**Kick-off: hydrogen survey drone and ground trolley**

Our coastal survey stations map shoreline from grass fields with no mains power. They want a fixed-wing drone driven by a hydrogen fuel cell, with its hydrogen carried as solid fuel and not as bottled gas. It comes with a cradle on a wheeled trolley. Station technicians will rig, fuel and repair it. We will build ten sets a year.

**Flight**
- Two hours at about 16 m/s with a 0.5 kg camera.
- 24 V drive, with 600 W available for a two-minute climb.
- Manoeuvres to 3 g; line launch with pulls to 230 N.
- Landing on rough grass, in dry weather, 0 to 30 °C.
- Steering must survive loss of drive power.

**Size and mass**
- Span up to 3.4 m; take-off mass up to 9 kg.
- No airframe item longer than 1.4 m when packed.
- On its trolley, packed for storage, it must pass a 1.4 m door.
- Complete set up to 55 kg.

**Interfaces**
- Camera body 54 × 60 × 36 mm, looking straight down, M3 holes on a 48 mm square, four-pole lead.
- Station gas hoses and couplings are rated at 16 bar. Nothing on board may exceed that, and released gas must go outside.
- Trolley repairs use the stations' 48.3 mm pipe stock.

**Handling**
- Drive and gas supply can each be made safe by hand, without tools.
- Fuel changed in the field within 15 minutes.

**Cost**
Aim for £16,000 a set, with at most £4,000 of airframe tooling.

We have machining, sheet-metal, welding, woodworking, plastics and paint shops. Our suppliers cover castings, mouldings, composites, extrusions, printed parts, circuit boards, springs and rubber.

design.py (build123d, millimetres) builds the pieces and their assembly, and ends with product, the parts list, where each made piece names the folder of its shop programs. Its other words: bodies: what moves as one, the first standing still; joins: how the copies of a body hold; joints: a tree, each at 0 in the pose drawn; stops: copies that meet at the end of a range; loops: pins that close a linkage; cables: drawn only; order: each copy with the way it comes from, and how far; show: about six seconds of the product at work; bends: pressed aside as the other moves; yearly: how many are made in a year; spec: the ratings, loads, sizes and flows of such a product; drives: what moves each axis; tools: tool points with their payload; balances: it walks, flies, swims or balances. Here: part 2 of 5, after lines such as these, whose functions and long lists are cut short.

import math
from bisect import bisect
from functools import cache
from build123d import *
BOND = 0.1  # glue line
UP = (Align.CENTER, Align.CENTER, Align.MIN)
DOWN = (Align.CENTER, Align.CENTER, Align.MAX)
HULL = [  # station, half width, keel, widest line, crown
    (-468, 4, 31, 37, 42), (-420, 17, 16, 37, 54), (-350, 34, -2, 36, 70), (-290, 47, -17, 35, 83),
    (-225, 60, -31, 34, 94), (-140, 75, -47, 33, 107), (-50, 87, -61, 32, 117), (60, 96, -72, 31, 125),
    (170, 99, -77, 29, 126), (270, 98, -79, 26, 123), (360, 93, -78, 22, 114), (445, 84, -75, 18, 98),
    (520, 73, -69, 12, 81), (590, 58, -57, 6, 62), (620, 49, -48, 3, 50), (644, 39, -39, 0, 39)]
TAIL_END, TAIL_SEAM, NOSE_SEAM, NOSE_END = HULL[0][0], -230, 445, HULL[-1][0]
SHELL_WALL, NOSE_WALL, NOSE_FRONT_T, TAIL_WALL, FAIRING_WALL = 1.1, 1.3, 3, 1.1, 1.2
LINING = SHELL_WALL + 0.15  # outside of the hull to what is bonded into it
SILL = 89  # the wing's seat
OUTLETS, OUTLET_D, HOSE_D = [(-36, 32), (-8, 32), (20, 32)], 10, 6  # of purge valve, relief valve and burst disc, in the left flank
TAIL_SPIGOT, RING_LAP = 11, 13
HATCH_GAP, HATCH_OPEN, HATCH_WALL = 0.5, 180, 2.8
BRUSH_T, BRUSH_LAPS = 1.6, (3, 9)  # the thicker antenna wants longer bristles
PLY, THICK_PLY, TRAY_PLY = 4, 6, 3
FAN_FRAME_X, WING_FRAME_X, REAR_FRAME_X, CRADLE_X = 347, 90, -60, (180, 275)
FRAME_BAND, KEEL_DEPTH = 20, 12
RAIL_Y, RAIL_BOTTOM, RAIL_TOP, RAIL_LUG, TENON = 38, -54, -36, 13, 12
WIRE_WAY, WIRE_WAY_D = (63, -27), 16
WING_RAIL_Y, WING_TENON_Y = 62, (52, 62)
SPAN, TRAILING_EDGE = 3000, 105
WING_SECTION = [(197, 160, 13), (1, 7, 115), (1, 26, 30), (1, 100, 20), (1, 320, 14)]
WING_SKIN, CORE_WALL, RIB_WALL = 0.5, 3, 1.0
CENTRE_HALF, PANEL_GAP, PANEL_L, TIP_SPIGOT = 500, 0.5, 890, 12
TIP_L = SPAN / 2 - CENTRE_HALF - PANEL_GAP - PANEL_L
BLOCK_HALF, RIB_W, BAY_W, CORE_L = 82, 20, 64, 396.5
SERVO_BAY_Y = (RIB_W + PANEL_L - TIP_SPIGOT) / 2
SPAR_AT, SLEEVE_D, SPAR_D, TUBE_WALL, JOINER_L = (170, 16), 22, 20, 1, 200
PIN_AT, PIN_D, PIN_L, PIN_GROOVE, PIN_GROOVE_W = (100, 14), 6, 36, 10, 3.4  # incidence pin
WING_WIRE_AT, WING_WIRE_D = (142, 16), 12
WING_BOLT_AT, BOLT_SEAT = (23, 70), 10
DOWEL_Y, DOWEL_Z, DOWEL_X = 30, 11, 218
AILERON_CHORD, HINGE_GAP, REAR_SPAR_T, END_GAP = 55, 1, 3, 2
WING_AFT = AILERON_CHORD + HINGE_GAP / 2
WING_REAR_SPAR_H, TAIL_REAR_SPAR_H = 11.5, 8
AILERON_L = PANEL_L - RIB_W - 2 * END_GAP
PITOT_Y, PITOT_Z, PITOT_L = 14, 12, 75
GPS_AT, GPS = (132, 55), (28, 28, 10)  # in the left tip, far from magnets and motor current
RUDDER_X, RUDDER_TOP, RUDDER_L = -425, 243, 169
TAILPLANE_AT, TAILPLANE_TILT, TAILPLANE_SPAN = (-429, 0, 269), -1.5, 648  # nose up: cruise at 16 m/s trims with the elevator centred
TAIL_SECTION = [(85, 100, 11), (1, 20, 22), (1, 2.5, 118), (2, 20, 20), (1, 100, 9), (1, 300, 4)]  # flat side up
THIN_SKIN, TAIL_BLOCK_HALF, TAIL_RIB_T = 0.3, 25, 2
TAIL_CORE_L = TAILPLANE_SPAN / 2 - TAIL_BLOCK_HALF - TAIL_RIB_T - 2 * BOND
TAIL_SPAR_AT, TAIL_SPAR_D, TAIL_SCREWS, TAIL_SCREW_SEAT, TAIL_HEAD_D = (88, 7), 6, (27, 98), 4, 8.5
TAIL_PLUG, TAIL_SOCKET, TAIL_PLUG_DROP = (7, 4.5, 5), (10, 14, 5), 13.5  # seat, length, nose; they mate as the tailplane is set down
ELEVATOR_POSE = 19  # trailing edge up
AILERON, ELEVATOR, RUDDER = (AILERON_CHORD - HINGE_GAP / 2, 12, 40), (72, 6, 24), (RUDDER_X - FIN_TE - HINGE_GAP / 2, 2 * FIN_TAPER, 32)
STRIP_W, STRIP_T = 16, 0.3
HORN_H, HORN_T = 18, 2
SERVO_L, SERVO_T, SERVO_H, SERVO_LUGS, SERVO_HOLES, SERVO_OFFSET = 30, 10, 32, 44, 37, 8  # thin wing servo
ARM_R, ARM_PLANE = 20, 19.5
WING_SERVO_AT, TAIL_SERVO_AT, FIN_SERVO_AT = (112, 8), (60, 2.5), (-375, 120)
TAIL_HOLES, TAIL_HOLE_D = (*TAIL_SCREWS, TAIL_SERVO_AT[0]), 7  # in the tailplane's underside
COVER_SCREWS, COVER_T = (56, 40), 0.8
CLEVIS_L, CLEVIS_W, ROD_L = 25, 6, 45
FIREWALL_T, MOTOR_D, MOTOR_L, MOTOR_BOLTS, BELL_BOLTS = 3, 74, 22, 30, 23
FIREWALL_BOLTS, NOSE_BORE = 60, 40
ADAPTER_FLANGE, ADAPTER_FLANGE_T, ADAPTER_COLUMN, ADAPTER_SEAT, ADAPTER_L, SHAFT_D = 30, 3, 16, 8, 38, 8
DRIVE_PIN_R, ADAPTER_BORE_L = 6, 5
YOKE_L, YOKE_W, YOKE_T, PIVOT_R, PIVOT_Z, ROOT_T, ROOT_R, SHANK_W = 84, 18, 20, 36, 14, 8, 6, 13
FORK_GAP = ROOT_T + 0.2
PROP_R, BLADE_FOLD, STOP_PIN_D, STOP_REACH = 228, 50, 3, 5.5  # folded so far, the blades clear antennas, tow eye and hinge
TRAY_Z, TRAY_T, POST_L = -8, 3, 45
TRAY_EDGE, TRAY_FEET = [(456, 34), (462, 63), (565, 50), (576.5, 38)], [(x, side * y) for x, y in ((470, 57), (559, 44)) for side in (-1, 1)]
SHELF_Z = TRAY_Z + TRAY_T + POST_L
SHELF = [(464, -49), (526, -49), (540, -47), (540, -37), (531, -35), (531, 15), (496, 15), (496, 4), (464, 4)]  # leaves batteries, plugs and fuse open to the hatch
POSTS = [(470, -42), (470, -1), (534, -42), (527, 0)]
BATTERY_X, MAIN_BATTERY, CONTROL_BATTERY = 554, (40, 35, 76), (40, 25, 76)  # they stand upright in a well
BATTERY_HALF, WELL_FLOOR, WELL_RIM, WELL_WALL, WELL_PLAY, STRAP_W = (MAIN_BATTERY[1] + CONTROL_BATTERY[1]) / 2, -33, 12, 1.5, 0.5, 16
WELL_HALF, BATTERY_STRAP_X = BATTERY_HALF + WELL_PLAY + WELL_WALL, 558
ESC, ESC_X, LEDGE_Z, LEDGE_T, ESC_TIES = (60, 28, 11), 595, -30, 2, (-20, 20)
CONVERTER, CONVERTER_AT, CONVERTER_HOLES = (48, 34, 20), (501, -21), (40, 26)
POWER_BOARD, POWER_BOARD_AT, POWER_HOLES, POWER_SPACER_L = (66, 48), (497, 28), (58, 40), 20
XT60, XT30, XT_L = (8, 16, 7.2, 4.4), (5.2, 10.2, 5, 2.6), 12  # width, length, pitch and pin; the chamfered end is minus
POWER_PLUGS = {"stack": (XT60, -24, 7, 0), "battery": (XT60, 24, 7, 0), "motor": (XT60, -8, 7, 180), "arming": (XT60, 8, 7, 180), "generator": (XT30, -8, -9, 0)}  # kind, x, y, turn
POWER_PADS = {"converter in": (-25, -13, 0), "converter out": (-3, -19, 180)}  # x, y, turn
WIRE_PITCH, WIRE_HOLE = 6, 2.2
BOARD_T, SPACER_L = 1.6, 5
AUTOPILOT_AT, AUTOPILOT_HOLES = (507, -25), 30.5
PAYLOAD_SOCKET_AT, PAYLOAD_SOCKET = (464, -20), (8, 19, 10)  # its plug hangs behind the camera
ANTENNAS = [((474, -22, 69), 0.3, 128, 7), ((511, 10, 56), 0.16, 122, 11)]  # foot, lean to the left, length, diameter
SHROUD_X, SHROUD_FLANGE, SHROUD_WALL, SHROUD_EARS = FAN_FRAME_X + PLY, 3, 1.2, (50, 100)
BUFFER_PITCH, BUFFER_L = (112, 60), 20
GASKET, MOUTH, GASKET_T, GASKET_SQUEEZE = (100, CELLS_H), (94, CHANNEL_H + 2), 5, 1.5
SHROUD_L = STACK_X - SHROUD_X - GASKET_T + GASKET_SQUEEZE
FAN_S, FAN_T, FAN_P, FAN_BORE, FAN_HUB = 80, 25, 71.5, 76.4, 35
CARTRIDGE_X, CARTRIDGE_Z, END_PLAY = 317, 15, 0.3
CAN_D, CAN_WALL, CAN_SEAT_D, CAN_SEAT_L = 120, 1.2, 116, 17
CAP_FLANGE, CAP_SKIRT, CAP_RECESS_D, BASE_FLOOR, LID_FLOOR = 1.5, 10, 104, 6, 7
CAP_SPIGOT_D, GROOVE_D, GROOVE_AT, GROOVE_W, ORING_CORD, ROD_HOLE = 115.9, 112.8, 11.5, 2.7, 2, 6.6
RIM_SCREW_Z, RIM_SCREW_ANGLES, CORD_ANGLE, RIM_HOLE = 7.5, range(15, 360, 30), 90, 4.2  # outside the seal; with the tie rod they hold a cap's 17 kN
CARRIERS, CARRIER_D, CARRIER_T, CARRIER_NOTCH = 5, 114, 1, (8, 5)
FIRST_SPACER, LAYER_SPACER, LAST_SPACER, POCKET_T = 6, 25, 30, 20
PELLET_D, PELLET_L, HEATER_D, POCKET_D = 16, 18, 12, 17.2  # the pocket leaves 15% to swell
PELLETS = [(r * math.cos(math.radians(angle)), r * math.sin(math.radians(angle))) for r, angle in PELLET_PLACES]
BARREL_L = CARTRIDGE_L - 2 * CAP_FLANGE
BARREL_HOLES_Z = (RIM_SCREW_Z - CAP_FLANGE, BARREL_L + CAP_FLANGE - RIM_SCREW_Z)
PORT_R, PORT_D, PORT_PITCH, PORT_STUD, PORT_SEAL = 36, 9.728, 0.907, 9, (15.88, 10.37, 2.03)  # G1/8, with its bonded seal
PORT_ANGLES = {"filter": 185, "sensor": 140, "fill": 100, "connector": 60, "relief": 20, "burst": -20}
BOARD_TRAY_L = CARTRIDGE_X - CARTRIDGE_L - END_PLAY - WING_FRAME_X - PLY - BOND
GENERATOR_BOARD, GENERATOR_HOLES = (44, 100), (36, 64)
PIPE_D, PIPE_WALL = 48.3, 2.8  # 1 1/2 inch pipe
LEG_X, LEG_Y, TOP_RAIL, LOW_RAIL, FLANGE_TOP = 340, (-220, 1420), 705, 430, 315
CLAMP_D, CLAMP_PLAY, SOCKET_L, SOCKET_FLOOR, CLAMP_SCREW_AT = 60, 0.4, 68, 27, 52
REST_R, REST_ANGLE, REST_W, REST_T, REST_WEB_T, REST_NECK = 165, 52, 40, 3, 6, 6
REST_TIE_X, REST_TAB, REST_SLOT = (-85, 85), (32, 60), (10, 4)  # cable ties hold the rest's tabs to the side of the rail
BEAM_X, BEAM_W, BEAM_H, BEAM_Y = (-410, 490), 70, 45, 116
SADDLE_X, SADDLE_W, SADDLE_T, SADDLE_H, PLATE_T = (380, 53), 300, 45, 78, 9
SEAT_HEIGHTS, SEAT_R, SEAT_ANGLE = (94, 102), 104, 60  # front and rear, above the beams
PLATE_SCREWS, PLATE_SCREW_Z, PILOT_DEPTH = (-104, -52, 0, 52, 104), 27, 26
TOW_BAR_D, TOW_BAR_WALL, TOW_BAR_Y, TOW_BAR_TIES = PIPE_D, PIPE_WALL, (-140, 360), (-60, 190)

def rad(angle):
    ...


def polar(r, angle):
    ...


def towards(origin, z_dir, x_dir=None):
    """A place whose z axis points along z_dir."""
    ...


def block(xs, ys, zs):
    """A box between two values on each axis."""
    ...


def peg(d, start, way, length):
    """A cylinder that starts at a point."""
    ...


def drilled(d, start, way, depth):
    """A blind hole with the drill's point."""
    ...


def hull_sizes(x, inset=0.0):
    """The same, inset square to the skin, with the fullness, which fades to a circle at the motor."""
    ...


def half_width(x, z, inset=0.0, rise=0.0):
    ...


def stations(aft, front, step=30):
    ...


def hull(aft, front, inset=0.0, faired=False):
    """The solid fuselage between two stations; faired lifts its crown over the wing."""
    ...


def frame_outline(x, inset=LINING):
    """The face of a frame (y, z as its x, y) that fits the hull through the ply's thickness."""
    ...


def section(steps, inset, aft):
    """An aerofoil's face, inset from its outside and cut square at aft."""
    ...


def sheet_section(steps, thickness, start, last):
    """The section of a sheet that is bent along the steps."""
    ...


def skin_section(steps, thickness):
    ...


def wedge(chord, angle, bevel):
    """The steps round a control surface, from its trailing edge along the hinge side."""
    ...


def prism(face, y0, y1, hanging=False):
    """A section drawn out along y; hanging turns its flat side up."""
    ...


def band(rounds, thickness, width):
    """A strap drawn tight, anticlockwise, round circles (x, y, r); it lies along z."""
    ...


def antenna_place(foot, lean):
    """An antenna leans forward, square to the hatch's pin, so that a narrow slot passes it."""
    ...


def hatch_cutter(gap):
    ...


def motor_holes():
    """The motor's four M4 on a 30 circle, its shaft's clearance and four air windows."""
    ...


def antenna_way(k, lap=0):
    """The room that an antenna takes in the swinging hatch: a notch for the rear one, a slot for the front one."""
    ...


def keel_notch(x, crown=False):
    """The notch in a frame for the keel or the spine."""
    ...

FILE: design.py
def make_cradle(x):
    with BuildPart() as cradle:
        with BuildSketch():
            add(frame_outline(x))
            add(keel_notch(x), mode=Mode.SUBTRACT)
            with Locations((0, CARTRIDGE_Z)):
                Circle(CAN_D / 2, mode=Mode.SUBTRACT)
                with Locations((0, 95)):
                    Rectangle(220, 200, mode=Mode.SUBTRACT)
            for side in (-1, 1):
                with Locations((side * RAIL_Y, RAIL_BOTTOM + 20)):
                    Rectangle(PLY + 2 * BOND, 40, mode=Mode.SUBTRACT)
                with Locations((side * WIRE_WAY[0], WIRE_WAY[1])):
                    Circle(WIRE_WAY_D / 2, mode=Mode.SUBTRACT)
        extrude(amount=PLY)
    return cradle.part


def make_rear_cradle():
    return make_cradle(CRADLE_X[0])


def make_front_cradle():
    return make_cradle(CRADLE_X[1])


def make_backbone(aft, front, crown):
    """A strip that backs the seam between the shells."""
    edge = [(x, hull_sizes(x, LINING)[3 if crown else 1]) for x in stations(aft, front)]
    inner = [(x, z - KEEL_DEPTH if crown else z + KEEL_DEPTH) for x, z in edge]
    with BuildPart() as strip:
        with BuildSketch():
            with BuildLine():
                Spline(*edge)
                Spline(*inner)
                Line(edge[0], inner[0])
                Line(edge[-1], inner[-1])
            make_face()
        extrude(amount=THICK_PLY, dir=(0, 0, 1))
    return strip.part


def make_keel():
    return make_backbone(TAIL_SEAM + TAIL_SPIGOT + BOND, NOSE_SEAM - RING_LAP - BOND, False)


def make_spine():
    return make_backbone(TAIL_SEAM + TAIL_SPIGOT + BOND, WING_FRAME_X, True)


def make_cartridge_rail():
    with BuildPart() as rail:
        with BuildSketch():
            with Locations(((WING_FRAME_X + FAN_FRAME_X + PLY) / 2, (RAIL_BOTTOM + RAIL_TOP) / 2)):
                Rectangle(FAN_FRAME_X - WING_FRAME_X - PLY, RAIL_TOP - RAIL_BOTTOM)
                Rectangle(FAN_FRAME_X - WING_FRAME_X + PLY, TENON)
            with Locations((FAN_FRAME_X, RAIL_TOP)):  # the cartridge's front rim stops on this lug
                Rectangle(FAN_FRAME_X - CARTRIDGE_X - END_PLAY, RAIL_LUG, align=(Align.MAX, Align.MIN))
        extrude(amount=PLY)
    return rail.part


def make_wing_rail():
    aft, front, (inner, outer) = WING_FRAME_X + PLY, FAN_FRAME_X, WING_TENON_Y
    edge = [(x, half_width(x, SILL, LINING)) for x in stations(aft, front)]
    with BuildPart() as rail:
        with BuildSketch():
            with BuildLine():
                Spline(*edge)
                Polyline(edge[0], (aft, outer), (aft - PLY, outer), (aft - PLY, inner), (aft + 36, inner), (aft + 46, WING_RAIL_Y),
                         (front - 26, WING_RAIL_Y), (front - 12, inner), (front + PLY, inner), (front + PLY, outer), (front, outer), edge[-1])
            make_face()
            with Locations((TRAILING_EDGE + WING_BOLT_AT[0], WING_BOLT_AT[1])):
                Circle(3.25, mode=Mode.SUBTRACT)
        extrude(amount=THICK_PLY, dir=(0, 0, 1))
    return rail.part


def make_board_tray():
    """Its front edge is the cartridge's rear stop."""
    with BuildPart() as tray:
        with BuildSketch():
            Rectangle(BOARD_TRAY_L, 2 * RAIL_Y + 12)
            RectangleRounded(22, 50, 6, mode=Mode.SUBTRACT)
            with GridLocations(*GENERATOR_HOLES, 2, 2):
                Circle(1.7, mode=Mode.SUBTRACT)
        extrude(amount=TRAY_PLY)
    return tray.part


def make_battery_tray():
    """A sintered deck, with a well that holds the two batteries on all sides."""
    well = (MAIN_BATTERY[0] + 2 * WELL_PLAY, 2 * (BATTERY_HALF + WELL_PLAY))
    with BuildPart() as tray:
        with BuildSketch(Plane.XY.offset(TRAY_Z)):
            Polygon(*[(x, -y) for x, y in TRAY_EDGE], *TRAY_EDGE[::-1], align=None)
            with Locations(*TRAY_FEET, *POSTS):
                Circle(1.7, mode=Mode.SUBTRACT)
            for at, window, holes in ((POWER_BOARD_AT, (46, 34), POWER_HOLES), (CONVERTER_AT, (28, 24), CONVERTER_HOLES)):
                with Locations(at):
                    RectangleRounded(*window, 6, mode=Mode.SUBTRACT)  # lets the air up from the chin
                    with GridLocations(*holes, 2, 2):
                        Circle(1.7, mode=Mode.SUBTRACT)
            with Locations((BATTERY_STRAP_X, 0)):
                Rectangle(STRAP_W + 2, 2 * WELL_HALF + 5, mode=Mode.SUBTRACT)
            with Locations(PAYLOAD_SOCKET_AT):
                Rectangle(PAYLOAD_SOCKET[0] + 0.4, PAYLOAD_SOCKET[1] + 0.4, mode=Mode.SUBTRACT)
        extrude(amount=TRAY_T)
        with Locations((BATTERY_X, 0, WELL_RIM)):
            Box(well[0] + 2 * WELL_WALL, 2 * WELL_HALF, WELL_RIM - WELL_FLOOR + WELL_WALL, align=DOWN)
            Box(*well, WELL_RIM - WELL_FLOOR, align=DOWN, mode=Mode.SUBTRACT)
        chamfer(tray.faces().sort_by(Axis.Z)[-1].inner_wires()[0].edges(), 0.6)
    return tray.part


def make_avionics_shelf():
    with BuildPart() as shelf:
        with BuildSketch() as outline:
            Polygon(*SHELF, align=None)
            fillet(outline.vertices(), 2)
            with Locations(*POSTS):
                Circle(1.7, mode=Mode.SUBTRACT)
            with Locations(AUTOPILOT_AT), GridLocations(AUTOPILOT_HOLES, AUTOPILOT_HOLES, 2, 2):
                Circle(1.7, mode=Mode.SUBTRACT)
        extrude(amount=TRAY_PLY)
    return shelf.part



WING_INSIDE = WING_SKIN + BOND
SPAR_FRONT = WING_AFT + REAR_SPAR_T + BOND


def across(d, at, y0, y1):
    """A round that runs along the span."""
    return peg(d, (at[0], y0, at[1]), (0, y1 - y0, 0), abs(y1 - y0))


def make_centre_skin():
    with BuildPart() as skin:
        add(prism(skin_section(WING_SECTION, WING_SKIN), -CENTRE_HALF, CENTRE_HALF))
        add(peg(24, (WING_WIRE_AT[0], 0, -1), (0, 0, 1), 3), mode=Mode.SUBTRACT)
        for side in (-1, 1):
            add(peg(5.5, (WING_BOLT_AT[0], side * WING_BOLT_AT[1], -1), (0, 0, 1), 12), mode=Mode.SUBTRACT)
            add(peg(6.5, (DOWEL_X + 12, side * DOWEL_Y, DOWEL_Z), (1, 0, 0), 15), mode=Mode.SUBTRACT)
            add(peg(4.5, (PIN_AT[0], side * (CENTRE_HALF - PIN_GROOVE), -1), (0, 0, 1), 3), mode=Mode.SUBTRACT)
    return skin.part


def make_right_panel_skin():
    return mirror(make_left_panel_skin(), Plane.XZ)


@cache
def make_left_panel_skin():
    x = WING_SERVO_AT[0]
    with BuildPart() as skin:
        add(prism(skin_section(WING_SECTION, WING_SKIN), 0, PANEL_L))
        add(block((-1, WING_AFT), (RIB_W, PANEL_L), (-1, 30)), mode=Mode.SUBTRACT)  # room for the aileron
        with BuildSketch():
            with Locations((x, SERVO_BAY_Y)):
                RectangleRounded(SERVO_LUGS + 3, 2 * ARM_PLANE + 10, 3)
                with GridLocations(*COVER_SCREWS, 2, 2):
                    Circle(1.3)
        extrude(amount=2, mode=Mode.SUBTRACT)
    return skin.part


def core_section(aft, tube):
    """Foam that lines the skin, with a web round the spar and another behind the cable way."""
    with BuildSketch() as cells:
        add(section(WING_SECTION, WING_INSIDE + CORE_WALL, max(aft + CORE_WALL, 45)))
        with Locations((SPAR_AT[0], 0)):
            Rectangle(tube + 2 * CORE_WALL, 100, mode=Mode.SUBTRACT)
        with Locations((WING_SERVO_AT[0], 0)):
            Rectangle(CORE_WALL, 100, mode=Mode.SUBTRACT)
    with BuildSketch() as core:
        add(section(WING_SECTION, WING_INSIDE, aft))
        add(cells.sketch, mode=Mode.SUBTRACT)
        with Locations(SPAR_AT):
            Circle(tube / 2 + BOND, mode=Mode.SUBTRACT)
    return core.sketch.face()


def make_centre_core():
    with BuildPart() as core:
        add(prism(core_section(6, SLEEVE_D), -CORE_L / 2, CORE_L / 2))
    return core.part


def make_panel_core():
    with BuildPart() as core:
        add(prism(core_section(SPAR_FRONT, SPAR_D), -CORE_L / 2, CORE_L / 2))
    return core.part


def rib(aft, y0, y1, webs, tube):
    """A rim that takes the skin, with webs across it and a collar round the spar."""
    solid = prism(section(WING_SECTION, WING_INSIDE, aft), y0, y1)
    with BuildPart() as part:
        add(solid)
        add(prism(section(WING_SECTION, WING_INSIDE + RIB_WALL, max(aft + RIB_WALL, 16)), y0, y1), mode=Mode.SUBTRACT)
        for y in webs:
            add(prism(section(WING_SECTION, WING_INSIDE, aft), y - 0.7, y + 0.7))
        add(across(tube + 3, SPAR_AT, y0, y1))
        add([across(tube + 2 * BOND, SPAR_AT, y0, y1), across(WING_WIRE_D, WING_WIRE_AT, y0, y1), across(16, (203, 15), y0, y1)], mode=Mode.SUBTRACT)
    return part.part


def make_centre_block():
    inside = prism(section(WING_SECTION, WING_INSIDE, 4), -BLOCK_HALF, BLOCK_HALF)
    with BuildPart() as centre:
        for side in (-1, 1):
            y = side * WING_BOLT_AT[1]
            add(rib(4, *sorted((side * (BLOCK_HALF - RIB_W), side * BLOCK_HALF)), [y], SLEEVE_D))
            add(peg(14, (WING_BOLT_AT[0], y, 0), (0, 0, 1), 12) & inside)
            add(peg(5.5, (WING_BOLT_AT[0], y, 0), (0, 0, 1), 12), mode=Mode.SUBTRACT)
        between = (RIB_W - BLOCK_HALF, BLOCK_HALF - RIB_W)
        add(inside & block((DOWEL_X - 2, 250), between, (0, 40)))  # nose beam
        add(prism(section(WING_SECTION, WING_INSIDE + RIB_WALL, 16), *between) & block((DOWEL_X - 0.5, 250), between, (0, 40)), mode=Mode.SUBTRACT)
        for side in (-1, 1):
            add(peg(10, (DOWEL_X - 2, side * DOWEL_Y, DOWEL_Z), (1, 0, 0), 30) & inside)
            add(peg(6.2, (DOWEL_X, side * DOWEL_Y, DOWEL_Z), (1, 0, 0), 30), mode=Mode.SUBTRACT)
    return centre.part


def make_centre_end_rib():
    x, z = PIN_AT
    with BuildPart() as end:
        add(rib(4, -RIB_W / 2, RIB_W / 2, [0], SLEEVE_D))
        add(across(PIN_D + 4, PIN_AT, -RIB_W / 2, RIB_W / 2))
        add(peg(8, (x, 0, WING_INSIDE), (0, 0, 1), z - 2))
        add([across(PIN_D + 0.3, PIN_AT, -RIB_W / 2, RIB_W / 2), peg(4, (x, 0, 0), (0, 0, 1), z)], mode=Mode.SUBTRACT)
    return end.part


def make_panel_root_rib():
    with BuildPart() as root:
        add(rib(4, -RIB_W / 2, RIB_W / 2, [0], SPAR_D))
        add(across(PIN_D + 4, PIN_AT, -RIB_W / 2, RIB_W / 2))
        add(across(PIN_D + 2 * BOND, PIN_AT, -RIB_W / 2, RIB_W / 2), mode=Mode.SUBTRACT)
    return root.part


def make_incidence_pin():
    """z = 0 is its outer end; a set screw in the centre section stands in the groove and keeps the panel on."""
    with BuildPart() as pin:
        Cylinder(PIN_D / 2, PIN_L, align=UP)
        chamfer(pin.edges().filter_by(GeomType.CIRCLE).sort_by(Axis.Z)[-1], 1)
        with BuildSketch(Plane.XY.offset(PIN_L / 2 + PIN_GROOVE)):
            Circle(PIN_D / 2)
            Circle(PIN_D / 2 - 1, mode=Mode.SUBTRACT)
        extrude(amount=PIN_GROOVE_W / 2, both=True, mode=Mode.SUBTRACT)
    return pin.part


def make_servo_frame():
    x, z = WING_SERVO_AT
    inside = prism(section(WING_SECTION, WING_INSIDE + RIB_WALL / 2, SPAR_FRONT), -BAY_W / 2, BAY_W / 2)
    with BuildPart() as frame:
        add(rib(SPAR_FRONT, -BAY_W / 2, BAY_W / 2, [side * (BAY_W / 2 - 2) for side in (-1, 1)], SPAR_D))
        with BuildSketch():
            with Locations((x, 0)):
                RectangleRounded(SERVO_LUGS + 3, 2 * ARM_PLANE + 10, 3)
        extrude(amount=3, mode=Mode.SUBTRACT)
        for way in (-1, 1):
            at = (x + way * SERVO_HOLES / 2, 0, z + 1)
            add(peg(6, at, (0, 0, 1), 30) & inside)
            add(peg(1.7, at, (0, 0, 1), 6), mode=Mode.SUBTRACT)
        with Locations((x, 0, WING_INSIDE)), GridLocations(*COVER_SCREWS, 2, 2):
            Cylinder(3, 7, align=UP)
            Cylinder(0.85, 7, align=UP, mode=Mode.SUBTRACT)
    return frame.part


def make_wing_tip(pitot):
    """The left tip, from the end of the skin outward."""
    with BuildPart() as tip:
        add(prism(section(WING_SECTION, 0, 0), 0, TIP_L))
        add(prism(section(WING_SECTION, WING_INSIDE, SPAR_FRONT), -TIP_SPIGOT, 0))
        add(prism(section(WING_SECTION, RIB_WALL, 12), 2, TIP_L - 1.2), mode=Mode.SUBTRACT)
        add(prism(section(WING_SECTION, WING_INSIDE + RIB_WALL, SPAR_FRONT + RIB_WALL), -TIP_SPIGOT, 2), mode=Mode.SUBTRACT)
        add(block((SPAR_AT[0] - 6, SPAR_AT[0] + 6), (-TIP_SPIGOT, 2), (1, 31)))
        add(across(SPAR_D + 3, SPAR_AT, -TIP_SPIGOT, 2))
        add(across(SPAR_D + 2 * BOND, SPAR_AT, -TIP_SPIGOT, 2), mode=Mode.SUBTRACT)
        if pitot:
            add(peg(13, (212, PITOT_Y, PITOT_Z), (1, 0, 0), 30) & prism(section(WING_SECTION, RIB_WALL / 2, 12), 2, 40))
            add(peg(10.2, (212, PITOT_Y, PITOT_Z), (1, 0, 0), 30), mode=Mode.SUBTRACT)
        else:  # the satellite receiver comes in from below, on its cover
            with BuildSketch():
                with Locations(GPS_AT):
                    RectangleRounded(GPS[0] + 12, GPS[1] + 8, 5)
            extrude(amount=RIB_WALL, mode=Mode.SUBTRACT)
            with Locations(GPS_AT), GridLocations(*COVER_SCREWS, 2, 2):
                Cylinder(3, 7, align=UP)
                Cylinder(0.85, 7, align=UP, mode=Mode.SUBTRACT)
    return tip.part


def make_left_wing_tip():
    return make_wing_tip(False)


def make_right_wing_tip():
    return mirror(make_wing_tip(True), Plane.XZ)


def make_wing_rear_spar():
    with BuildPart() as spar:
        add(block((0, REAR_SPAR_T), (RIB_W / 2 - PANEL_L / 2 + BOND, PANEL_L / 2 - RIB_W / 2 - BOND), (0, WING_REAR_SPAR_H)))
    return spar.part


def make_servo_cover(slotted):
    with BuildPart() as cover:
        with BuildSketch():
            RectangleRounded(COVER_SCREWS[0] + 8, COVER_SCREWS[1] + 16, 4)
            with GridLocations(*COVER_SCREWS, 2, 2):
                Circle(1.2, mode=Mode.SUBTRACT)
            if slotted:
                with Locations((SERVO_OFFSET - 3, ARM_PLANE)):
                    SlotOverall(36, 7, mode=Mode.SUBTRACT)
        extrude(amount=COVER_T / 2, both=True)
    return cover.part


def make_wing_servo_cover():
    return make_servo_cover(True)


def make_fin_servo_cover():
    return make_servo_cover(False)


# ======== Tailplane and control surfaces: thin skins on foam, flat side up

TAIL_INSIDE = THIN_SKIN + BOND
TAIL_FRONT = REAR_SPAR_T + BOND


def tail_servo_pocket():
    with BuildSketch() as pocket:
        with Locations((TAIL_SERVO_AT[0], -2.5)):
            Rectangle(SERVO_L + 1, SERVO_H + 7)
        with Locations((TAIL_SERVO_AT[0], 0)):
            Rectangle(SERVO_LUGS + 1, 10)
    return pocket.sketch


def make_tailplane_skin():
    with BuildPart() as skin:
        add(prism(skin_section(TAIL_SECTION, THIN_SKIN), -TAILPLANE_SPAN / 2, TAILPLANE_SPAN / 2, True))
        with BuildSketch():
            add(tail_servo_pocket())
            with Locations(*[(u, 0) for u in TAIL_SCREWS]):
                Circle(TAIL_HEAD_D / 2)
        extrude(amount=-3, mode=Mode.SUBTRACT)
        for u in TAIL_HOLES:
            add(peg(TAIL_HOLE_D, (u, 0, -5), (0, 0, -1), 15), mode=Mode.SUBTRACT)
    return skin.part


def make_tailplane_block():
    x, z = TAIL_SERVO_AT
    with BuildPart() as centre:
        add(prism(section(TAIL_SECTION, TAIL_INSIDE, TAIL_FRONT), -TAIL_BLOCK_HALF, TAIL_BLOCK_HALF, True))
        with BuildSketch():
            add(tail_servo_pocket())
        extrude(amount=-z - 1, mode=Mode.SUBTRACT)
        add(block((x - SERVO_L / 2 - 0.5, x + SERVO_L / 2 + 0.5), (-SERVO_H / 2 - 6, SERVO_H / 2 + 1), (0, -z - SERVO_T / 2 - 0.5)), mode=Mode.SUBTRACT)
        for way in (-1, 1):
            add(peg(1.7, (x + way * SERVO_HOLES / 2, 0, 0), (0, 0, -1), 20), mode=Mode.SUBTRACT)
        add(peg(TAIL_PLUG[0], (x, 0, 0), (0, 0, -1), 20), mode=Mode.SUBTRACT)
        with Locations(*[(u, 0, 0) for u in TAIL_SCREWS]):
            CounterBoreHole(2.25, TAIL_HEAD_D / 2, TAIL_SCREW_SEAT)
        add(across(TAIL_SPAR_D + 2 * BOND, (TAIL_SPAR_AT[0], -TAIL_SPAR_AT[1]), -30, 30), mode=Mode.SUBTRACT)
        for side in (-1, 1):  # lightening windows
            for along_chord in ((8, 34), (94, 107)):
                add(block(along_chord, (side * 9, side * (TAIL_BLOCK_HALF - 2)), (0, -20)), mode=Mode.SUBTRACT)
    return centre.part


def tail_core_section():
    with BuildSketch() as cell:
        add(section(TAIL_SECTION, TAIL_INSIDE + 2, TAIL_FRONT + 3))
        with Locations((TAIL_SPAR_AT[0], 0)):
            Rectangle(TAIL_SPAR_D + 4, 60, mode=Mode.SUBTRACT)
    with BuildSketch() as core:
        add(section(TAIL_SECTION, TAIL_INSIDE, TAIL_FRONT))
        add(cell.sketch, mode=Mode.SUBTRACT)
        with Locations(TAIL_SPAR_AT):
            Circle(TAIL_SPAR_D / 2 + BOND, mode=Mode.SUBTRACT)
    return core.sketch.face()


def make_tailplane_core():
    with BuildPart() as core:
        add(prism(tail_core_section(), -TAIL_CORE_L / 2, TAIL_CORE_L / 2, True))
    return core.part


def make_tailplane_end_rib():
    with BuildPart() as end:
        with BuildSketch():
            add(section(TAIL_SECTION, TAIL_INSIDE, TAIL_FRONT))
        extrude(amount=TAIL_RIB_T, dir=(0, 0, 1))
    return end.part


def make_tailplane_rear_spar():
    with BuildPart() as spar:
        add(block((0, REAR_SPAR_T), (-TAILPLANE_SPAN / 2, TAILPLANE_SPAN / 2), (0, -TAIL_REAR_SPAR_H)))
    return spar.part


def wedge_core_section(sizes):
    return section(wedge(*sizes), TAIL_INSIDE, 0.8 / math.tan(rad(sizes[1])))


def make_surface_skin(sizes, length):
    with BuildPart() as skin:
        add(prism(skin_section(wedge(*sizes), THIN_SKIN), -length / 2, length / 2, True))
    return skin.part


def make_surface_core(sizes, length):
    with BuildPart() as core:
        add(prism(wedge_core_section(sizes), -length / 2, length / 2, True))
    return core.part


def make_aileron_skin():
    return make_surface_skin(AILERON, AILERON_L)


def make_aileron_core():
    return make_surface_core(AILERON, AILERON_L)


def make_elevator_skin():
    return make_surface_skin(ELEVATOR, TAILPLANE_SPAN)


def make_elevator_core():
    return make_surface_core(ELEVATOR, TAILPLANE_SPAN)


def make_rudder_skin():
    return make_surface_skin(RUDDER, RUDDER_L)


def make_rudder_core():
    return make_surface_core(RUDDER, RUDDER_L)


def make_hinge_strip(length):
    """Aramid tape that is bonded across the gap and flexes."""
    with BuildPart() as strip:
        Box(STRIP_W, length, STRIP_T, align=UP)
    return strip.part


def make_aileron_hinge_strip():
    return make_hinge_strip(AILERON_L)


def make_rudder_hinge_strip():
    return make_hinge_strip(RUDDER_L)


ELEVATOR_STRIP = [(STRIP_W / 2, 1, ELEVATOR_POSE)]


def make_elevator_hinge_strip():
    with BuildPart() as strip:
        add(prism(sheet_section(ELEVATOR_STRIP, STRIP_T, 0, STRIP_W / 2), -TAILPLANE_SPAN / 2, TAILPLANE_SPAN / 2))
    return strip.part


@cache
def make_horn():
    """Stands on its surface; the pin is HORN_H over the origin."""
    with BuildPart() as horn:
        with BuildSketch():
            with Locations((-7, 0)):
                RectangleRounded(24, 12, 3)
        extrude(amount=1.5)
        with BuildSketch(Plane.XZ):
            Polygon((3, 1), (3, HORN_H), (-2.2, HORN_H + 2), (-17, 1), align=None)
            with Locations((0, HORN_H)):
                Circle(3)
                Circle(1.1, mode=Mode.SUBTRACT)
        extrude(amount=HORN_T / 2, both=True)
    return horn.part


# ======== Propeller drive

def make_firewall():
    with BuildPart() as wall:
        with BuildSketch():
            Circle(HULL[-1][1] - 1)
            add(motor_holes(), mode=Mode.SUBTRACT)
        extrude(amount=FIREWALL_T)
        with Locations((0, 0, FIREWALL_T)), PolarLocations(FIREWALL_BOLTS / 2, 4, 45):
            CounterSinkHole(1.7, 3.45, counter_sink_angle=90)
    return wall.part


def make_propeller_adapter():
    with BuildPart() as adapter:
        Cylinder(ADAPTER_FLANGE / 2, ADAPTER_FLANGE_T, align=UP)
        Cylinder(ADAPTER_COLUMN / 2, ADAPTER_SEAT, align=UP)
        Cylinder(SHAFT_D / 2, ADAPTER_L, align=UP)
        chamfer(adapter.edges().sort_by(Axis.Z)[-1], 1)
        add(drilled(6, (0, 0, 0), (0, 0, 1), ADAPTER_BORE_L), mode=Mode.SUBTRACT)  # centres on the motor's shaft
        with PolarLocations(BELL_BOLTS / 2, 4, 45):
            Hole(1.7, ADAPTER_FLANGE_T)
        add(drilled(2, (0, DRIVE_PIN_R, ADAPTER_SEAT), (0, 0, -1), 5), mode=Mode.SUBTRACT)
    return adapter.part


STOP_PIN_AT = Vector(PIVOT_R, PIVOT_Z) + Vector(STOP_REACH, -(SHANK_W + STOP_PIN_D) / 2).rotate(Axis.Z, -BLADE_FOLD)  # x and z, under a folded blade's shank


def make_yoke():
    """The blades lie along x and fold about y, onto a pin."""
    with BuildPart() as yoke:
        Box(YOKE_L, YOKE_W, YOKE_T, align=UP)
        with GridLocations(YOKE_L, 1, 2, 1):
            Box(YOKE_L - 2 * (PIVOT_R - ROOT_R - 1), FORK_GAP, YOKE_T, align=UP, mode=Mode.SUBTRACT)
        Cylinder(SHAFT_D / 2 + 0.05, YOKE_T, align=UP, mode=Mode.SUBTRACT)
        add(peg(2.1, (0, DRIVE_PIN_R, 0), (0, 0, 1), YOKE_T), mode=Mode.SUBTRACT)
        for side in (-1, 1):
            add(across(3.1, (side * PIVOT_R, PIVOT_Z), -YOKE_W, YOKE_W), mode=Mode.SUBTRACT)
            add(across(STOP_PIN_D, (side * STOP_PIN_AT.X, STOP_PIN_AT.Y), -YOKE_W, YOKE_W), mode=Mode.SUBTRACT)
    return yoke.part


# ======== Fuel cell duct and pellet cartridge

def make_fan_shroud():
    """Carries the fan behind it and the stack's buffers before it; its lip takes the gasket."""
    inside = (MOUTH[0], FAN_S)
    with BuildPart() as shroud:
        with BuildSketch():
            RectangleRounded(inside[0] + 2 * SHROUD_WALL, inside[1] + 2 * SHROUD_WALL, 4)
        extrude(amount=SHROUD_L)
        with BuildSketch(Plane.XY.offset(SHROUD_L)):
            RectangleRounded(*GASKET, 2)
        extrude(amount=-2)
        with BuildSketch():
            with GridLocations(1, BUFFER_PITCH[1], 1, 2):
                SlotCenterToCenter(BUFFER_PITCH[0], 12)
            with GridLocations(SHROUD_EARS[0], 1, 2, 1):
                SlotCenterToCenter(SHROUD_EARS[1], 14, rotation=90)
            with GridLocations(*BUFFER_PITCH, 2, 2):
                Circle(1.7, mode=Mode.SUBTRACT)
            with GridLocations(*SHROUD_EARS, 2, 2):
                Circle(2.25, mode=Mode.SUBTRACT)
        extrude(amount=SHROUD_FLANGE)
        with BuildSketch(Plane.XY.offset(SHROUD_FLANGE)):
            RectangleRounded(*inside, 2.8)
        extrude(amount=SHROUD_L - SHROUD_FLANGE - 2, mode=Mode.SUBTRACT)
        with BuildSketch(Plane.XY.offset(SHROUD_L)):
            RectangleRounded(*MOUTH, 2)
        extrude(amount=-2, mode=Mode.SUBTRACT)
        with GridLocations(FAN_P, FAN_P, 2, 2):
            Cylinder(5, 8, align=UP)
            Cylinder(2.5, 8, align=UP, mode=Mode.SUBTRACT)
        Cylinder(FAN_BORE / 2, 8, align=UP, mode=Mode.SUBTRACT)
    return shroud.part


def make_shroud_gasket():
    """Closed-cell foam; the cells squeeze it, so that all the fan's air passes through them."""
    with BuildPart() as gasket:
        with BuildSketch():
            RectangleRounded(*GASKET, 2)
            RectangleRounded(*MOUTH, 2, mode=Mode.SUBTRACT)
        extrude(amount=GASKET_T)
    return gasket.part

def rim_places(z, angles=RIM_SCREW_ANGLES):
    """Places on the can's outside that point away from its axis."""
    return [towards((*polar(CAN_D / 2, angle), z), (*polar(1, angle), 0)) for angle in angles]


def make_cartridge_barrel():
    bore, seat, outside = CAN_D / 2 - CAN_WALL, CAN_SEAT_D / 2, CAN_D / 2
    end = [(outside, 0), (seat + 0.5, 0), (seat, 1.5), (seat, CAN_SEAT_L), (bore, CAN_SEAT_L + 3)]  # lead-in and seat for the O-ring
    with BuildPart() as barrel:
        with BuildSketch(Plane.XZ):
            Polygon(*end, *[(r, BARREL_L - z) for r, z in end[::-1]], align=None)
        revolve(axis=Axis.Z)
        with Locations(*[place for z in BARREL_HOLES_Z for place in rim_places(z, [*RIM_SCREW_ANGLES, CORD_ANGLE])]):
            Cylinder(RIM_HOLE / 2, 8, mode=Mode.SUBTRACT)
    return barrel.part


def make_cap(floor):
    """z = 0 is its rim; the floor lies behind a skirt that takes the screws."""
    spigot, groove, length = CAP_SPIGOT_D / 2, GROOVE_D / 2, CAP_SKIRT + floor
    with BuildPart() as cap:
        with BuildSketch(Plane.XZ):
            Polygon((CAP_RECESS_D / 2, 0), (CAN_D / 2, 0), (CAN_D / 2, CAP_FLANGE), (spigot, CAP_FLANGE), (spigot, GROOVE_AT), (groove, GROOVE_AT),
                    (groove, GROOVE_AT + GROOVE_W), (spigot, GROOVE_AT + GROOVE_W), (spigot, length - 0.5), (spigot - 0.5, length),
                    (ROD_HOLE / 2, length), (ROD_HOLE / 2, CAP_SKIRT), (CAP_RECESS_D / 2, CAP_SKIRT), align=None)
        revolve(axis=Axis.Z)
        for d, angles in ((4, RIM_SCREW_ANGLES), (RIM_HOLE, [CORD_ANGLE])):
            with Locations(*rim_places(RIM_SCREW_Z, angles)):
                Cylinder(d / 2, 10, align=DOWN, mode=Mode.SUBTRACT)
    return cap.part


def make_cartridge_base():
    return make_cap(BASE_FLOOR)


def make_cartridge_lid():
    with BuildPart() as lid:
        add(make_cap(LID_FLOOR))
        with Locations(*[(*polar(PORT_R, angle), CAP_SKIRT) for angle in PORT_ANGLES.values()]):
            Cylinder(PORT_D / 2, LID_FLOOR, align=UP, mode=Mode.SUBTRACT)
    return lid.part


def carrier_outline():
    with BuildSketch() as outline:
        Circle(CARRIER_D / 2)
        with Locations((0, CARRIER_D / 2)):
            RectangleRounded(CARRIER_NOTCH[0], 2 * CARRIER_NOTCH[1], 3.5, mode=Mode.SUBTRACT)  # way for the ribbon and the gas
    return outline.sketch


def make_heater_carrier():
    with BuildPart() as board:
        with BuildSketch():
            add(carrier_outline())
            Circle(3.2, mode=Mode.SUBTRACT)
        extrude(amount=CARRIER_T)
    return board.part


def make_pocket_disc():
    """Polyimide foam keeps each pellet's heat from its neighbours."""
    with BuildPart() as disc:
        with BuildSketch():
            add(carrier_outline())
            Circle(6, mode=Mode.SUBTRACT)
            with Locations(*PELLETS):
                Circle(POCKET_D / 2, mode=Mode.SUBTRACT)
        extrude(amount=POCKET_T)
    return disc.part


def make_board(size, holes):
    with BuildPart() as board:
        with BuildSketch():
            RectangleRounded(*size, 3)
            with GridLocations(*holes, 2, 2):
                Circle(1.6, mode=Mode.SUBTRACT)
        extrude(amount=BOARD_T)
    return board.part


def make_generator_board():
    return make_board(GENERATOR_BOARD, GENERATOR_HOLES)


def make_power_board():
    with BuildPart() as board:
        add(make_board(POWER_BOARD, POWER_HOLES))
        for (_, _, pitch, pin), x, y, _ in POWER_PLUGS.values():
            with Locations((x, y)), GridLocations(1, pitch, 1, 2):
                Hole(pin / 2 + 0.05)
        for x, y, _ in POWER_PADS.values():
            with Locations((x, y)), GridLocations(WIRE_PITCH, 1, 2, 1):
                Hole(WIRE_HOLE / 2)
    return board.part


# ======== Trolley and cradle

def make_pipe(length, d=PIPE_D, wall=PIPE_WALL):
    with BuildPart() as pipe:
        with BuildSketch():
            Circle(d / 2)
            Circle(d / 2 - wall, mode=Mode.SUBTRACT)
        extrude(amount=length / 2, both=True)
    return pipe.part


LEG_L, LONG_RAIL_L, SHORT_RAIL_L = TOP_RAIL - FLANGE_TOP, LEG_Y[1] - LEG_Y[0] - 2 * SOCKET_FLOOR, 2 * (LEG_X - SOCKET_FLOOR)


def make_leg():
    return make_pipe(LEG_L)


def make_long_rail():
    return make_pipe(LONG_RAIL_L)


def make_short_rail():
    return make_pipe(SHORT_RAIL_L)


def make_tow_bar():
    return make_pipe(TOW_BAR_Y[1] - TOW_BAR_Y[0], TOW_BAR_D, TOW_BAR_WALL)


def make_rest_web():
    reach = polar(REST_R, REST_ANGLE)[1] - 4
    with BuildPart() as web:
        with BuildSketch():
            with Locations((0, 50)):
                Rectangle(2 * reach, 100)
            with Locations((0, REST_NECK + REST_R + REST_T)):
                Circle(REST_R + REST_T, mode=Mode.SUBTRACT)
            with Locations(*[(x, 1) for x in REST_TIE_X]):  # tabs beside the rail
                Rectangle(REST_TAB[0], REST_TAB[1] + 1, align=(Align.CENTER, Align.MAX))
            with Locations(*[(x, (side * (PIPE_D + REST_SLOT[1]) - PIPE_D) / 2) for x in REST_TIE_X for side in (-1, 1)]):
                Rectangle(*REST_SLOT, mode=Mode.SUBTRACT)
        extrude(amount=REST_WEB_T)
    return web.part


def make_rest_bow(radius):
    """A strip rolled to an inside radius about the origin."""
    with BuildPart() as bow:
        with BuildSketch(Plane.XZ):
            Circle(radius + REST_T)
            Circle(radius, mode=Mode.SUBTRACT)
            Polygon((0, 0), polar(500, 270 - REST_ANGLE), polar(500, 270 + REST_ANGLE), align=None, mode=Mode.INTERSECT)
        extrude(amount=REST_W / 2, both=True)
    return bow.part


def make_rest_strip():
    return make_rest_bow(REST_R)


def make_rest_pad():
    return make_rest_bow(REST_R - REST_T)


def make_cradle_beam():
    with BuildPart() as beam:
        add(block(BEAM_X, (-BEAM_W / 2, BEAM_W / 2), (0, BEAM_H)))
        with Locations(*[Location((x, 0, 0), (180, 0, 0)) for x in SADDLE_X]):
            CounterSinkHole(3.25, 6.2, counter_sink_angle=90)
    return beam.part


def make_saddle_block():
    with BuildPart() as saddle:
        Box(SADDLE_T, SADDLE_W, SADDLE_H, align=UP)
        for side in (-1, 1):
            add(drilled(4, (0, side * BEAM_Y, 0), (0, 0, 1), PILOT_DEPTH), mode=Mode.SUBTRACT)
        for y in PLATE_SCREWS:
            add(peg(3, (-SADDLE_T / 2, y, PLATE_SCREW_Z), (1, 0, 0), SADDLE_T), mode=Mode.SUBTRACT)
    return saddle.part


def make_saddle_plate(seat):
    across_horn, drop = polar(SEAT_R, 90 - SEAT_ANGLE)
    horn = seat + SEAT_R - drop
    with BuildPart() as plate:
        with BuildSketch():
            with BuildLine():
                Polyline((0, 0), (SADDLE_W / 2, 0), (SADDLE_W / 2, SADDLE_H))
                RadiusArc((SADDLE_W / 2, SADDLE_H), (across_horn + 12, horn), -110)
                Line((across_horn + 12, horn), (across_horn, horn))
                RadiusArc((across_horn, horn), (0, seat), SEAT_R)
                mirror(about=Plane.YZ)
            make_face()
        extrude(amount=PLATE_T, dir=(0, 0, 1))
        with Locations(*[(y, PLATE_SCREW_Z, PLATE_T) for y in PLATE_SCREWS]):
            CounterSinkHole(2.75, 5.2, counter_sink_angle=90)
    return plate.part


def make_front_saddle_plate():
    return make_saddle_plate(SEAT_HEIGHTS[0])


def make_rear_saddle_plate():
    return make_saddle_plate(SEAT_HEIGHTS[1])


# ======== Standard parts

def hexagon(across_flats, z0, z1):
    corners = [(*polar(across_flats / math.sqrt(3), 60 * k), z0) for k in range(6)]
    return Solid.extrude(Face(Wire.make_polygon(corners)), (0, 0, z1 - z0))


KEYS = {3: 2.5, 4: 3, 5: 4, 10: 5}
NUTS = {3: (5.5, 2.4, 4), 6: (10, 4.8, 12), 8: (13, 6.8, 9.2)}  # across flats, hexagon's height, whole height


@cache
def make_cap_screw(d, length):
    with BuildPart() as screw:
        Cylinder(d / 2, length, align=DOWN)
        Cylinder({3: 5.5, 4: 7}[d] / 2, d, align=UP)
        add(hexagon(KEYS[d], 0.45 * d, d), mode=Mode.SUBTRACT)
    return screw.part


@cache
def make_button_screw(d, length):
    with BuildPart() as screw:
        with BuildSketch(Plane.XZ):
            with BuildLine():
                Polyline((0.4 * d, 0.55 * d), (0, 0.55 * d), (0, -length), (d / 2, -length), (d / 2, 0), (0.95 * d, 0), (0.95 * d, 0.08 * d))
                RadiusArc((0.95 * d, 0.08 * d), (0.4 * d, 0.55 * d), -d)
            make_face()
        revolve(axis=Axis.Z)
        add(hexagon(0.62 * d, 0.2 * d, d), mode=Mode.SUBTRACT)
    return screw.part


@cache
def make_countersunk_screw(d, length):
    with BuildPart() as screw:
        with BuildSketch(Plane.XZ):
            Polygon((0, -length), (d / 2, -length), (d / 2, -0.62 * d), (1.12 * d, 0), (0, 0), align=None)
        revolve(axis=Axis.Z)
        add(hexagon(2 * d / 3, -0.44 * d, 0), mode=Mode.SUBTRACT)
    return screw.part


def cross_recess(d, top):
    return [block((-a, a), (-b, b), (top - 0.45 * d, top)) for a, b in ((0.5 * d, 0.1 * d), (0.1 * d, 0.5 * d))]


@cache
def make_tapping_screw(d, length):
    with BuildPart() as screw:
        with BuildSketch(Plane.XZ):
            Polygon((0, -length), (0.2, -length), (d / 2, 0.8 * d - length), (d / 2, 0), (0.95 * d, 0), (0.95 * d, 0.48 * d), (0.63 * d, 0.83 * d), (0, 0.83 * d), align=None)
        revolve(axis=Axis.Z)
        add(cross_recess(d, 0.83 * d), mode=Mode.SUBTRACT)
    return screw.part


@cache
def make_wood_screw(d, length):
    with BuildPart() as screw:
        with BuildSketch(Plane.XZ):
            Polygon((0, -length), (0.2, -length), (d / 2, 1.2 * d - length), (d / 2, -d / 2), (d, 0), (0, 0), align=None)
        revolve(axis=Axis.Z)
        add(cross_recess(d, 0), mode=Mode.SUBTRACT)
    return screw.part


@cache
def make_set_screw(d, length):
    with BuildPart() as screw:
        Cylinder(d / 2, length, align=DOWN)
        chamfer(screw.edges().sort_by(Axis.Z)[0], 0.06 * d)
        add(hexagon(d / 2, -0.39 * length, 0), mode=Mode.SUBTRACT)
    return screw.part


def make_hex_bolt(d, length):
    with BuildPart() as bolt:
        Cylinder(d / 2, length, align=DOWN)
        add(hexagon(NUTS[d][0], 0, 5.3))
    return bolt.part


def make_jam_nut():
    with BuildPart() as nut:
        add(hexagon(5, 0, 2))
        Hole(1.25)
    return nut.part


@cache
def make_lock_nut(d):
    flats, hexagon_h, height = NUTS[d]
    with BuildPart() as nut:
        add(hexagon(flats, 0, hexagon_h))
        Cylinder(0.45 * flats, height, align=UP)
        Hole(d / 2)
    return nut.part


@cache
def make_dome_nut(d):
    flats = NUTS[d][0]
    with BuildPart() as nut:
        Cylinder(0.475 * flats, 2 * d, align=UP)
        fillet(nut.edges().sort_by(Axis.Z)[-1], 0.46 * flats)
        add(hexagon(flats, 0, 0.8 * d))
        Cylinder(d / 2, 1.2 * d, align=UP, mode=Mode.SUBTRACT)
    return nut.part


@cache
def make_sleeve(outside, bore, length, align=UP):
    """Washers, spacers, inserts and tubes."""
    with BuildPart() as sleeve:
        Cylinder(outside / 2, length, align=align)
        Cylinder(bore / 2, length, align=align, mode=Mode.SUBTRACT)
    return sleeve.part


@cache
def make_dowel(d, length, align=UP):
    """Pins, magnets and threaded rod."""
    with BuildPart() as pin:
        Cylinder(d / 2, length, align=align)
        chamfer(pin.edges().filter_by(GeomType.CIRCLE), 0.2)
    return pin.part


def make_o_ring():
    """Its cord is drawn round, not squeezed in its groove."""
    depth = (CAN_SEAT_D - GROOVE_D) / 2
    with BuildPart() as ring:
        with BuildSketch(Plane.XZ):
            with Locations((GROOVE_D / 2 + depth / 2, 0)):
                Circle(ORING_CORD / 2)
        revolve(axis=Axis.Z)
    return ring.part


def make_tee_nut(d, ply):
    with BuildPart() as nut:
        Cylinder(7.5, 1, align=DOWN)
        Cylinder(d / 2 + 0.75, ply - 0.5, align=UP)
        Hole(d / 2)
    return nut.part


def make_clevis_pin():
    """Its head stands on z = 0; the groove takes a DIN 6799 clip."""
    with BuildPart() as pin:
        Cylinder(1.75, 0.8, align=UP)
        Cylinder(1, CLEVIS_W + 1.5, align=DOWN)
        add(Pos(0, 0, -CLEVIS_W - 0.05) * make_sleeve(3, 1.5, 0.5, DOWN), mode=Mode.SUBTRACT)
    return pin.part


def make_e_clip():
    """It opens toward -x."""
    with BuildPart() as clip:
        with BuildSketch():
            Circle(2)
            Circle(0.75, mode=Mode.SUBTRACT)
            Rectangle(3, 1.28, align=(Align.MAX, Align.CENTER), mode=Mode.SUBTRACT)
        extrude(amount=0.4)
    return clip.part


def make_thumb_screw():
    with BuildPart() as screw:
        Cylinder(2, 14, align=DOWN)
        Cylinder(3, 6, align=UP)
        with Locations((0, 0, 6)):
            Cylinder(6, 4, align=UP)
            with PolarLocations(6.3, 12):
                Cylinder(0.8, 4, align=UP, mode=Mode.SUBTRACT)
    return screw.part


def make_eye_bolt():
    """Its collar stands on z = 0."""
    with BuildPart() as eye:
        Cylinder(2.5, 10, align=DOWN)
        Cylinder(6, 1.5, align=UP)
        with Locations((0, 0, 1.5)):
            Cone(6, 3, 2.5, align=UP)
        with Locations((0, 0, 9.5)):
            Torus(7, 2, rotation=(90, 0, 0))
    return eye.part


def make_cable_clip():
    with BuildPart() as clip:
        with BuildSketch(Plane.XZ):
            with Locations((-10, 5)):
                Circle(5)
            with Locations((-3, 1)):
                Rectangle(14, 2)
            with Locations((-10, 5)):
                Circle(4, mode=Mode.SUBTRACT)
        extrude(amount=4, both=True)
        Cylinder(1.7, 6, mode=Mode.SUBTRACT)
    return clip.part


def make_grommet():
    with BuildPart() as grommet:
        Cylinder(OUTLET_D / 2 + 2, 4.6)
        fillet(grommet.edges().filter_by(GeomType.CIRCLE), 1)
        add(make_sleeve(OUTLET_D + 6, OUTLET_D, 1.5, Align.CENTER), mode=Mode.SUBTRACT)
        Hole(HOSE_D / 2)
    return grommet.part


def make_tube_plug(head):
    with BuildPart() as plug:
        Cylinder(TOW_BAR_D / 2, head, align=UP)
        fillet(plug.edges().sort_by(Axis.Z)[-1], 2.5)
        Cylinder(TOW_BAR_D / 2 - TOW_BAR_WALL + 0.02, 14, align=DOWN)
    return plug.part


def make_standoff(length, depth):
    with BuildPart() as standoff:
        add(hexagon(5.5, 0, length))
        Cylinder(1.5, 8, align=DOWN)
        add(peg(3, (0, 0, length), (0, 0, -1), depth), mode=Mode.SUBTRACT)
    return standoff.part


def make_rubber_buffer():
    with BuildPart() as buffer:
        Cylinder(5, BUFFER_L, align=UP)
        Cylinder(1.5, BUFFER_L + 6, align=UP)
        Cylinder(1.5, 6, align=UP, mode=Mode.SUBTRACT)
    return buffer.part


def make_strap(rounds, thickness, width):
    with BuildPart() as strap:
        add(band(rounds, thickness, width))
    return strap.part


# ======== Bought units

@cache
def make_case(size, radius=2):
    """Batteries and electronic modules, standing on z = 0."""
    with BuildPart() as case:
        Box(*size, align=UP)
        fillet(case.edges().filter_by(Axis.Z), radius)
        chamfer(case.edges().group_by(Axis.Z)[-1], 0.8)
    return case.part


def make_speed_controller():
    with BuildPart() as controller:
        add(make_case(ESC))
        with Locations((0, 0, ESC[2])), GridLocations(1, 4, 1, 6):
            Box(ESC[0] - 16, 2, 4, mode=Mode.SUBTRACT)  # cooling fins
    return controller.part


def make_converter():
    with BuildPart() as converter:
        add(make_case(CONVERTER))
        with Locations((0, 0, CONVERTER[2])), GridLocations(1, 4, 1, 7):
            Box(CONVERTER[0], 2, 8, mode=Mode.SUBTRACT)  # cooling fins
        with GridLocations(*CONVERTER_HOLES, 2, 2):
            Cylinder(1.5, 6, align=UP, mode=Mode.SUBTRACT)
    return converter.part


def make_autopilot():
    with BuildPart() as autopilot:
        add(make_case((40, 40, 16), 4))
        with GridLocations(AUTOPILOT_HOLES, AUTOPILOT_HOLES, 2, 2):
            Cylinder(1.5, 6, align=UP, mode=Mode.SUBTRACT)
        with Locations(*[(*at, 16) for at in AUTOPILOT_SOCKETS]):
            Box(4, 6, 2, mode=Mode.SUBTRACT)
    return autopilot.part


AUTOPILOT_SOCKETS = [(x, y) for y in (13, 3) for x in range(-15, 16, 5)]


def make_radio(size, centre, antenna):
    """A radio module with the SMA socket for its antenna."""
    with BuildPart() as radio:
        add(make_case(size))
        add(Pos(-centre[0], -centre[1], -SHELF_Z - TRAY_PLY) * antenna_place(*antenna[:2]) * peg(5, (0, 0, -3), (0, 0, 1), 12))
    return radio.part


def make_antenna(length, d, knuckle):
    with BuildPart() as antenna:
        with Locations((0, 0, 3)):
            Cylinder(knuckle / 2, 12, align=UP)
            Cone(d / 2, 2.3, length - 3, align=UP)
        fillet(antenna.edges().sort_by(Axis.Z)[-1], 1.5)
        Cylinder(2.5, 9, align=UP, mode=Mode.SUBTRACT)
    return antenna.part


def make_xt(kind, male, on_board=False, length=XT_L):
    """One half of an XT60 or XT30. A board's half stands on z = 0 and mates above; a lead's half mates on z = 0."""
    width, long, pitch, pin = kind
    with BuildPart() as half:
        with BuildSketch() as outline:
            Rectangle(width, long)
            chamfer(outline.vertices().group_by(Axis.Y)[-1], 0.3 * width)
        extrude(amount=length)
        with GridLocations(1, pitch, 1, 2):
            if on_board:
                Cylinder(pin / 2, 3, align=DOWN)
            with Locations((0, 0, length * on_board)):
                Cylinder(pin / 2, 14 + (not male), mode=Mode.ADD if male else Mode.SUBTRACT)
    return half.part


def make_antenna_brush(k):
    """Bristles that close the hatch's slot and part round the antenna; each row is drawn as a sheet."""
    d = ANTENNAS[k][3]
    with BuildPart() as brush:
        add(hull(NOSE_SEAM - 2, NOSE_END - NOSE_FRONT_T, HATCH_WALL) & antenna_way(k, BRUSH_LAPS[k]) & hatch_cutter(HATCH_GAP + 1))
        add(hull(NOSE_SEAM, NOSE_END, HATCH_WALL + BRUSH_T), mode=Mode.SUBTRACT)
        if k:  # where its two rows meet
            add(antenna_way(k, -d / 2 - 0.75), mode=Mode.SUBTRACT)
    return brush.part


def make_payload_socket():
    width, length, height = PAYLOAD_SOCKET
    with BuildPart() as socket:
        Box(width, length, height, align=DOWN)
        Box(width + 2, length + 2, 1.5, align=UP)
        with Locations((0, 0, 1.5)), GridLocations(1, 3, 1, 4):
            Box(2.4, 2.4, 7, align=DOWN, mode=Mode.SUBTRACT)
    return socket.part


def make_round_connector(plug, seat=WING_WIRE_D, length=RIB_W, nose=8):
    """One half of a keyed connector; its face is z = 0."""
    with BuildPart() as half:
        Cylinder(seat / 2 - BOND, length, align=DOWN)
        with BuildSketch():
            Circle(nose / 2 if plug else nose / 2 + 0.2)
            with Locations((0, nose / 2 + 1)):
                Rectangle(10, 4 if plug else 3.6, mode=Mode.SUBTRACT)  # key
        extrude(amount=6 if plug else -7, mode=Mode.ADD if plug else Mode.SUBTRACT)
    return half.part


def make_pitot():
    with BuildPart() as probe:
        Cylinder(5, 30, align=UP)
        Cylinder(2, 28 + PITOT_L, align=UP)
        fillet(probe.edges().sort_by(Axis.Z)[-1], 1.2)
        add(peg(1.2, (0, 0, 28 + PITOT_L), (0, 0, -1), 10), mode=Mode.SUBTRACT)
    return probe.part


def make_servo_case():
    with BuildPart() as case:
        Box(SERVO_L, SERVO_T, SERVO_H)
        fillet(case.edges().filter_by(Axis.Z), 1.5)
        with BuildSketch(Plane.XZ):
            SlotOverall(SERVO_LUGS, 7)
            with GridLocations(SERVO_HOLES, 1, 2, 1):
                Circle(1.2, mode=Mode.SUBTRACT)
        extrude(amount=1, both=True)
        add(peg(9, (SERVO_OFFSET, 0, SERVO_H / 2), (0, 0, 1), 1))
        add(peg(5.1, (SERVO_OFFSET, 0, SERVO_H / 2 + 1), (0, 0, -1), 6), mode=Mode.SUBTRACT)
    return case.part
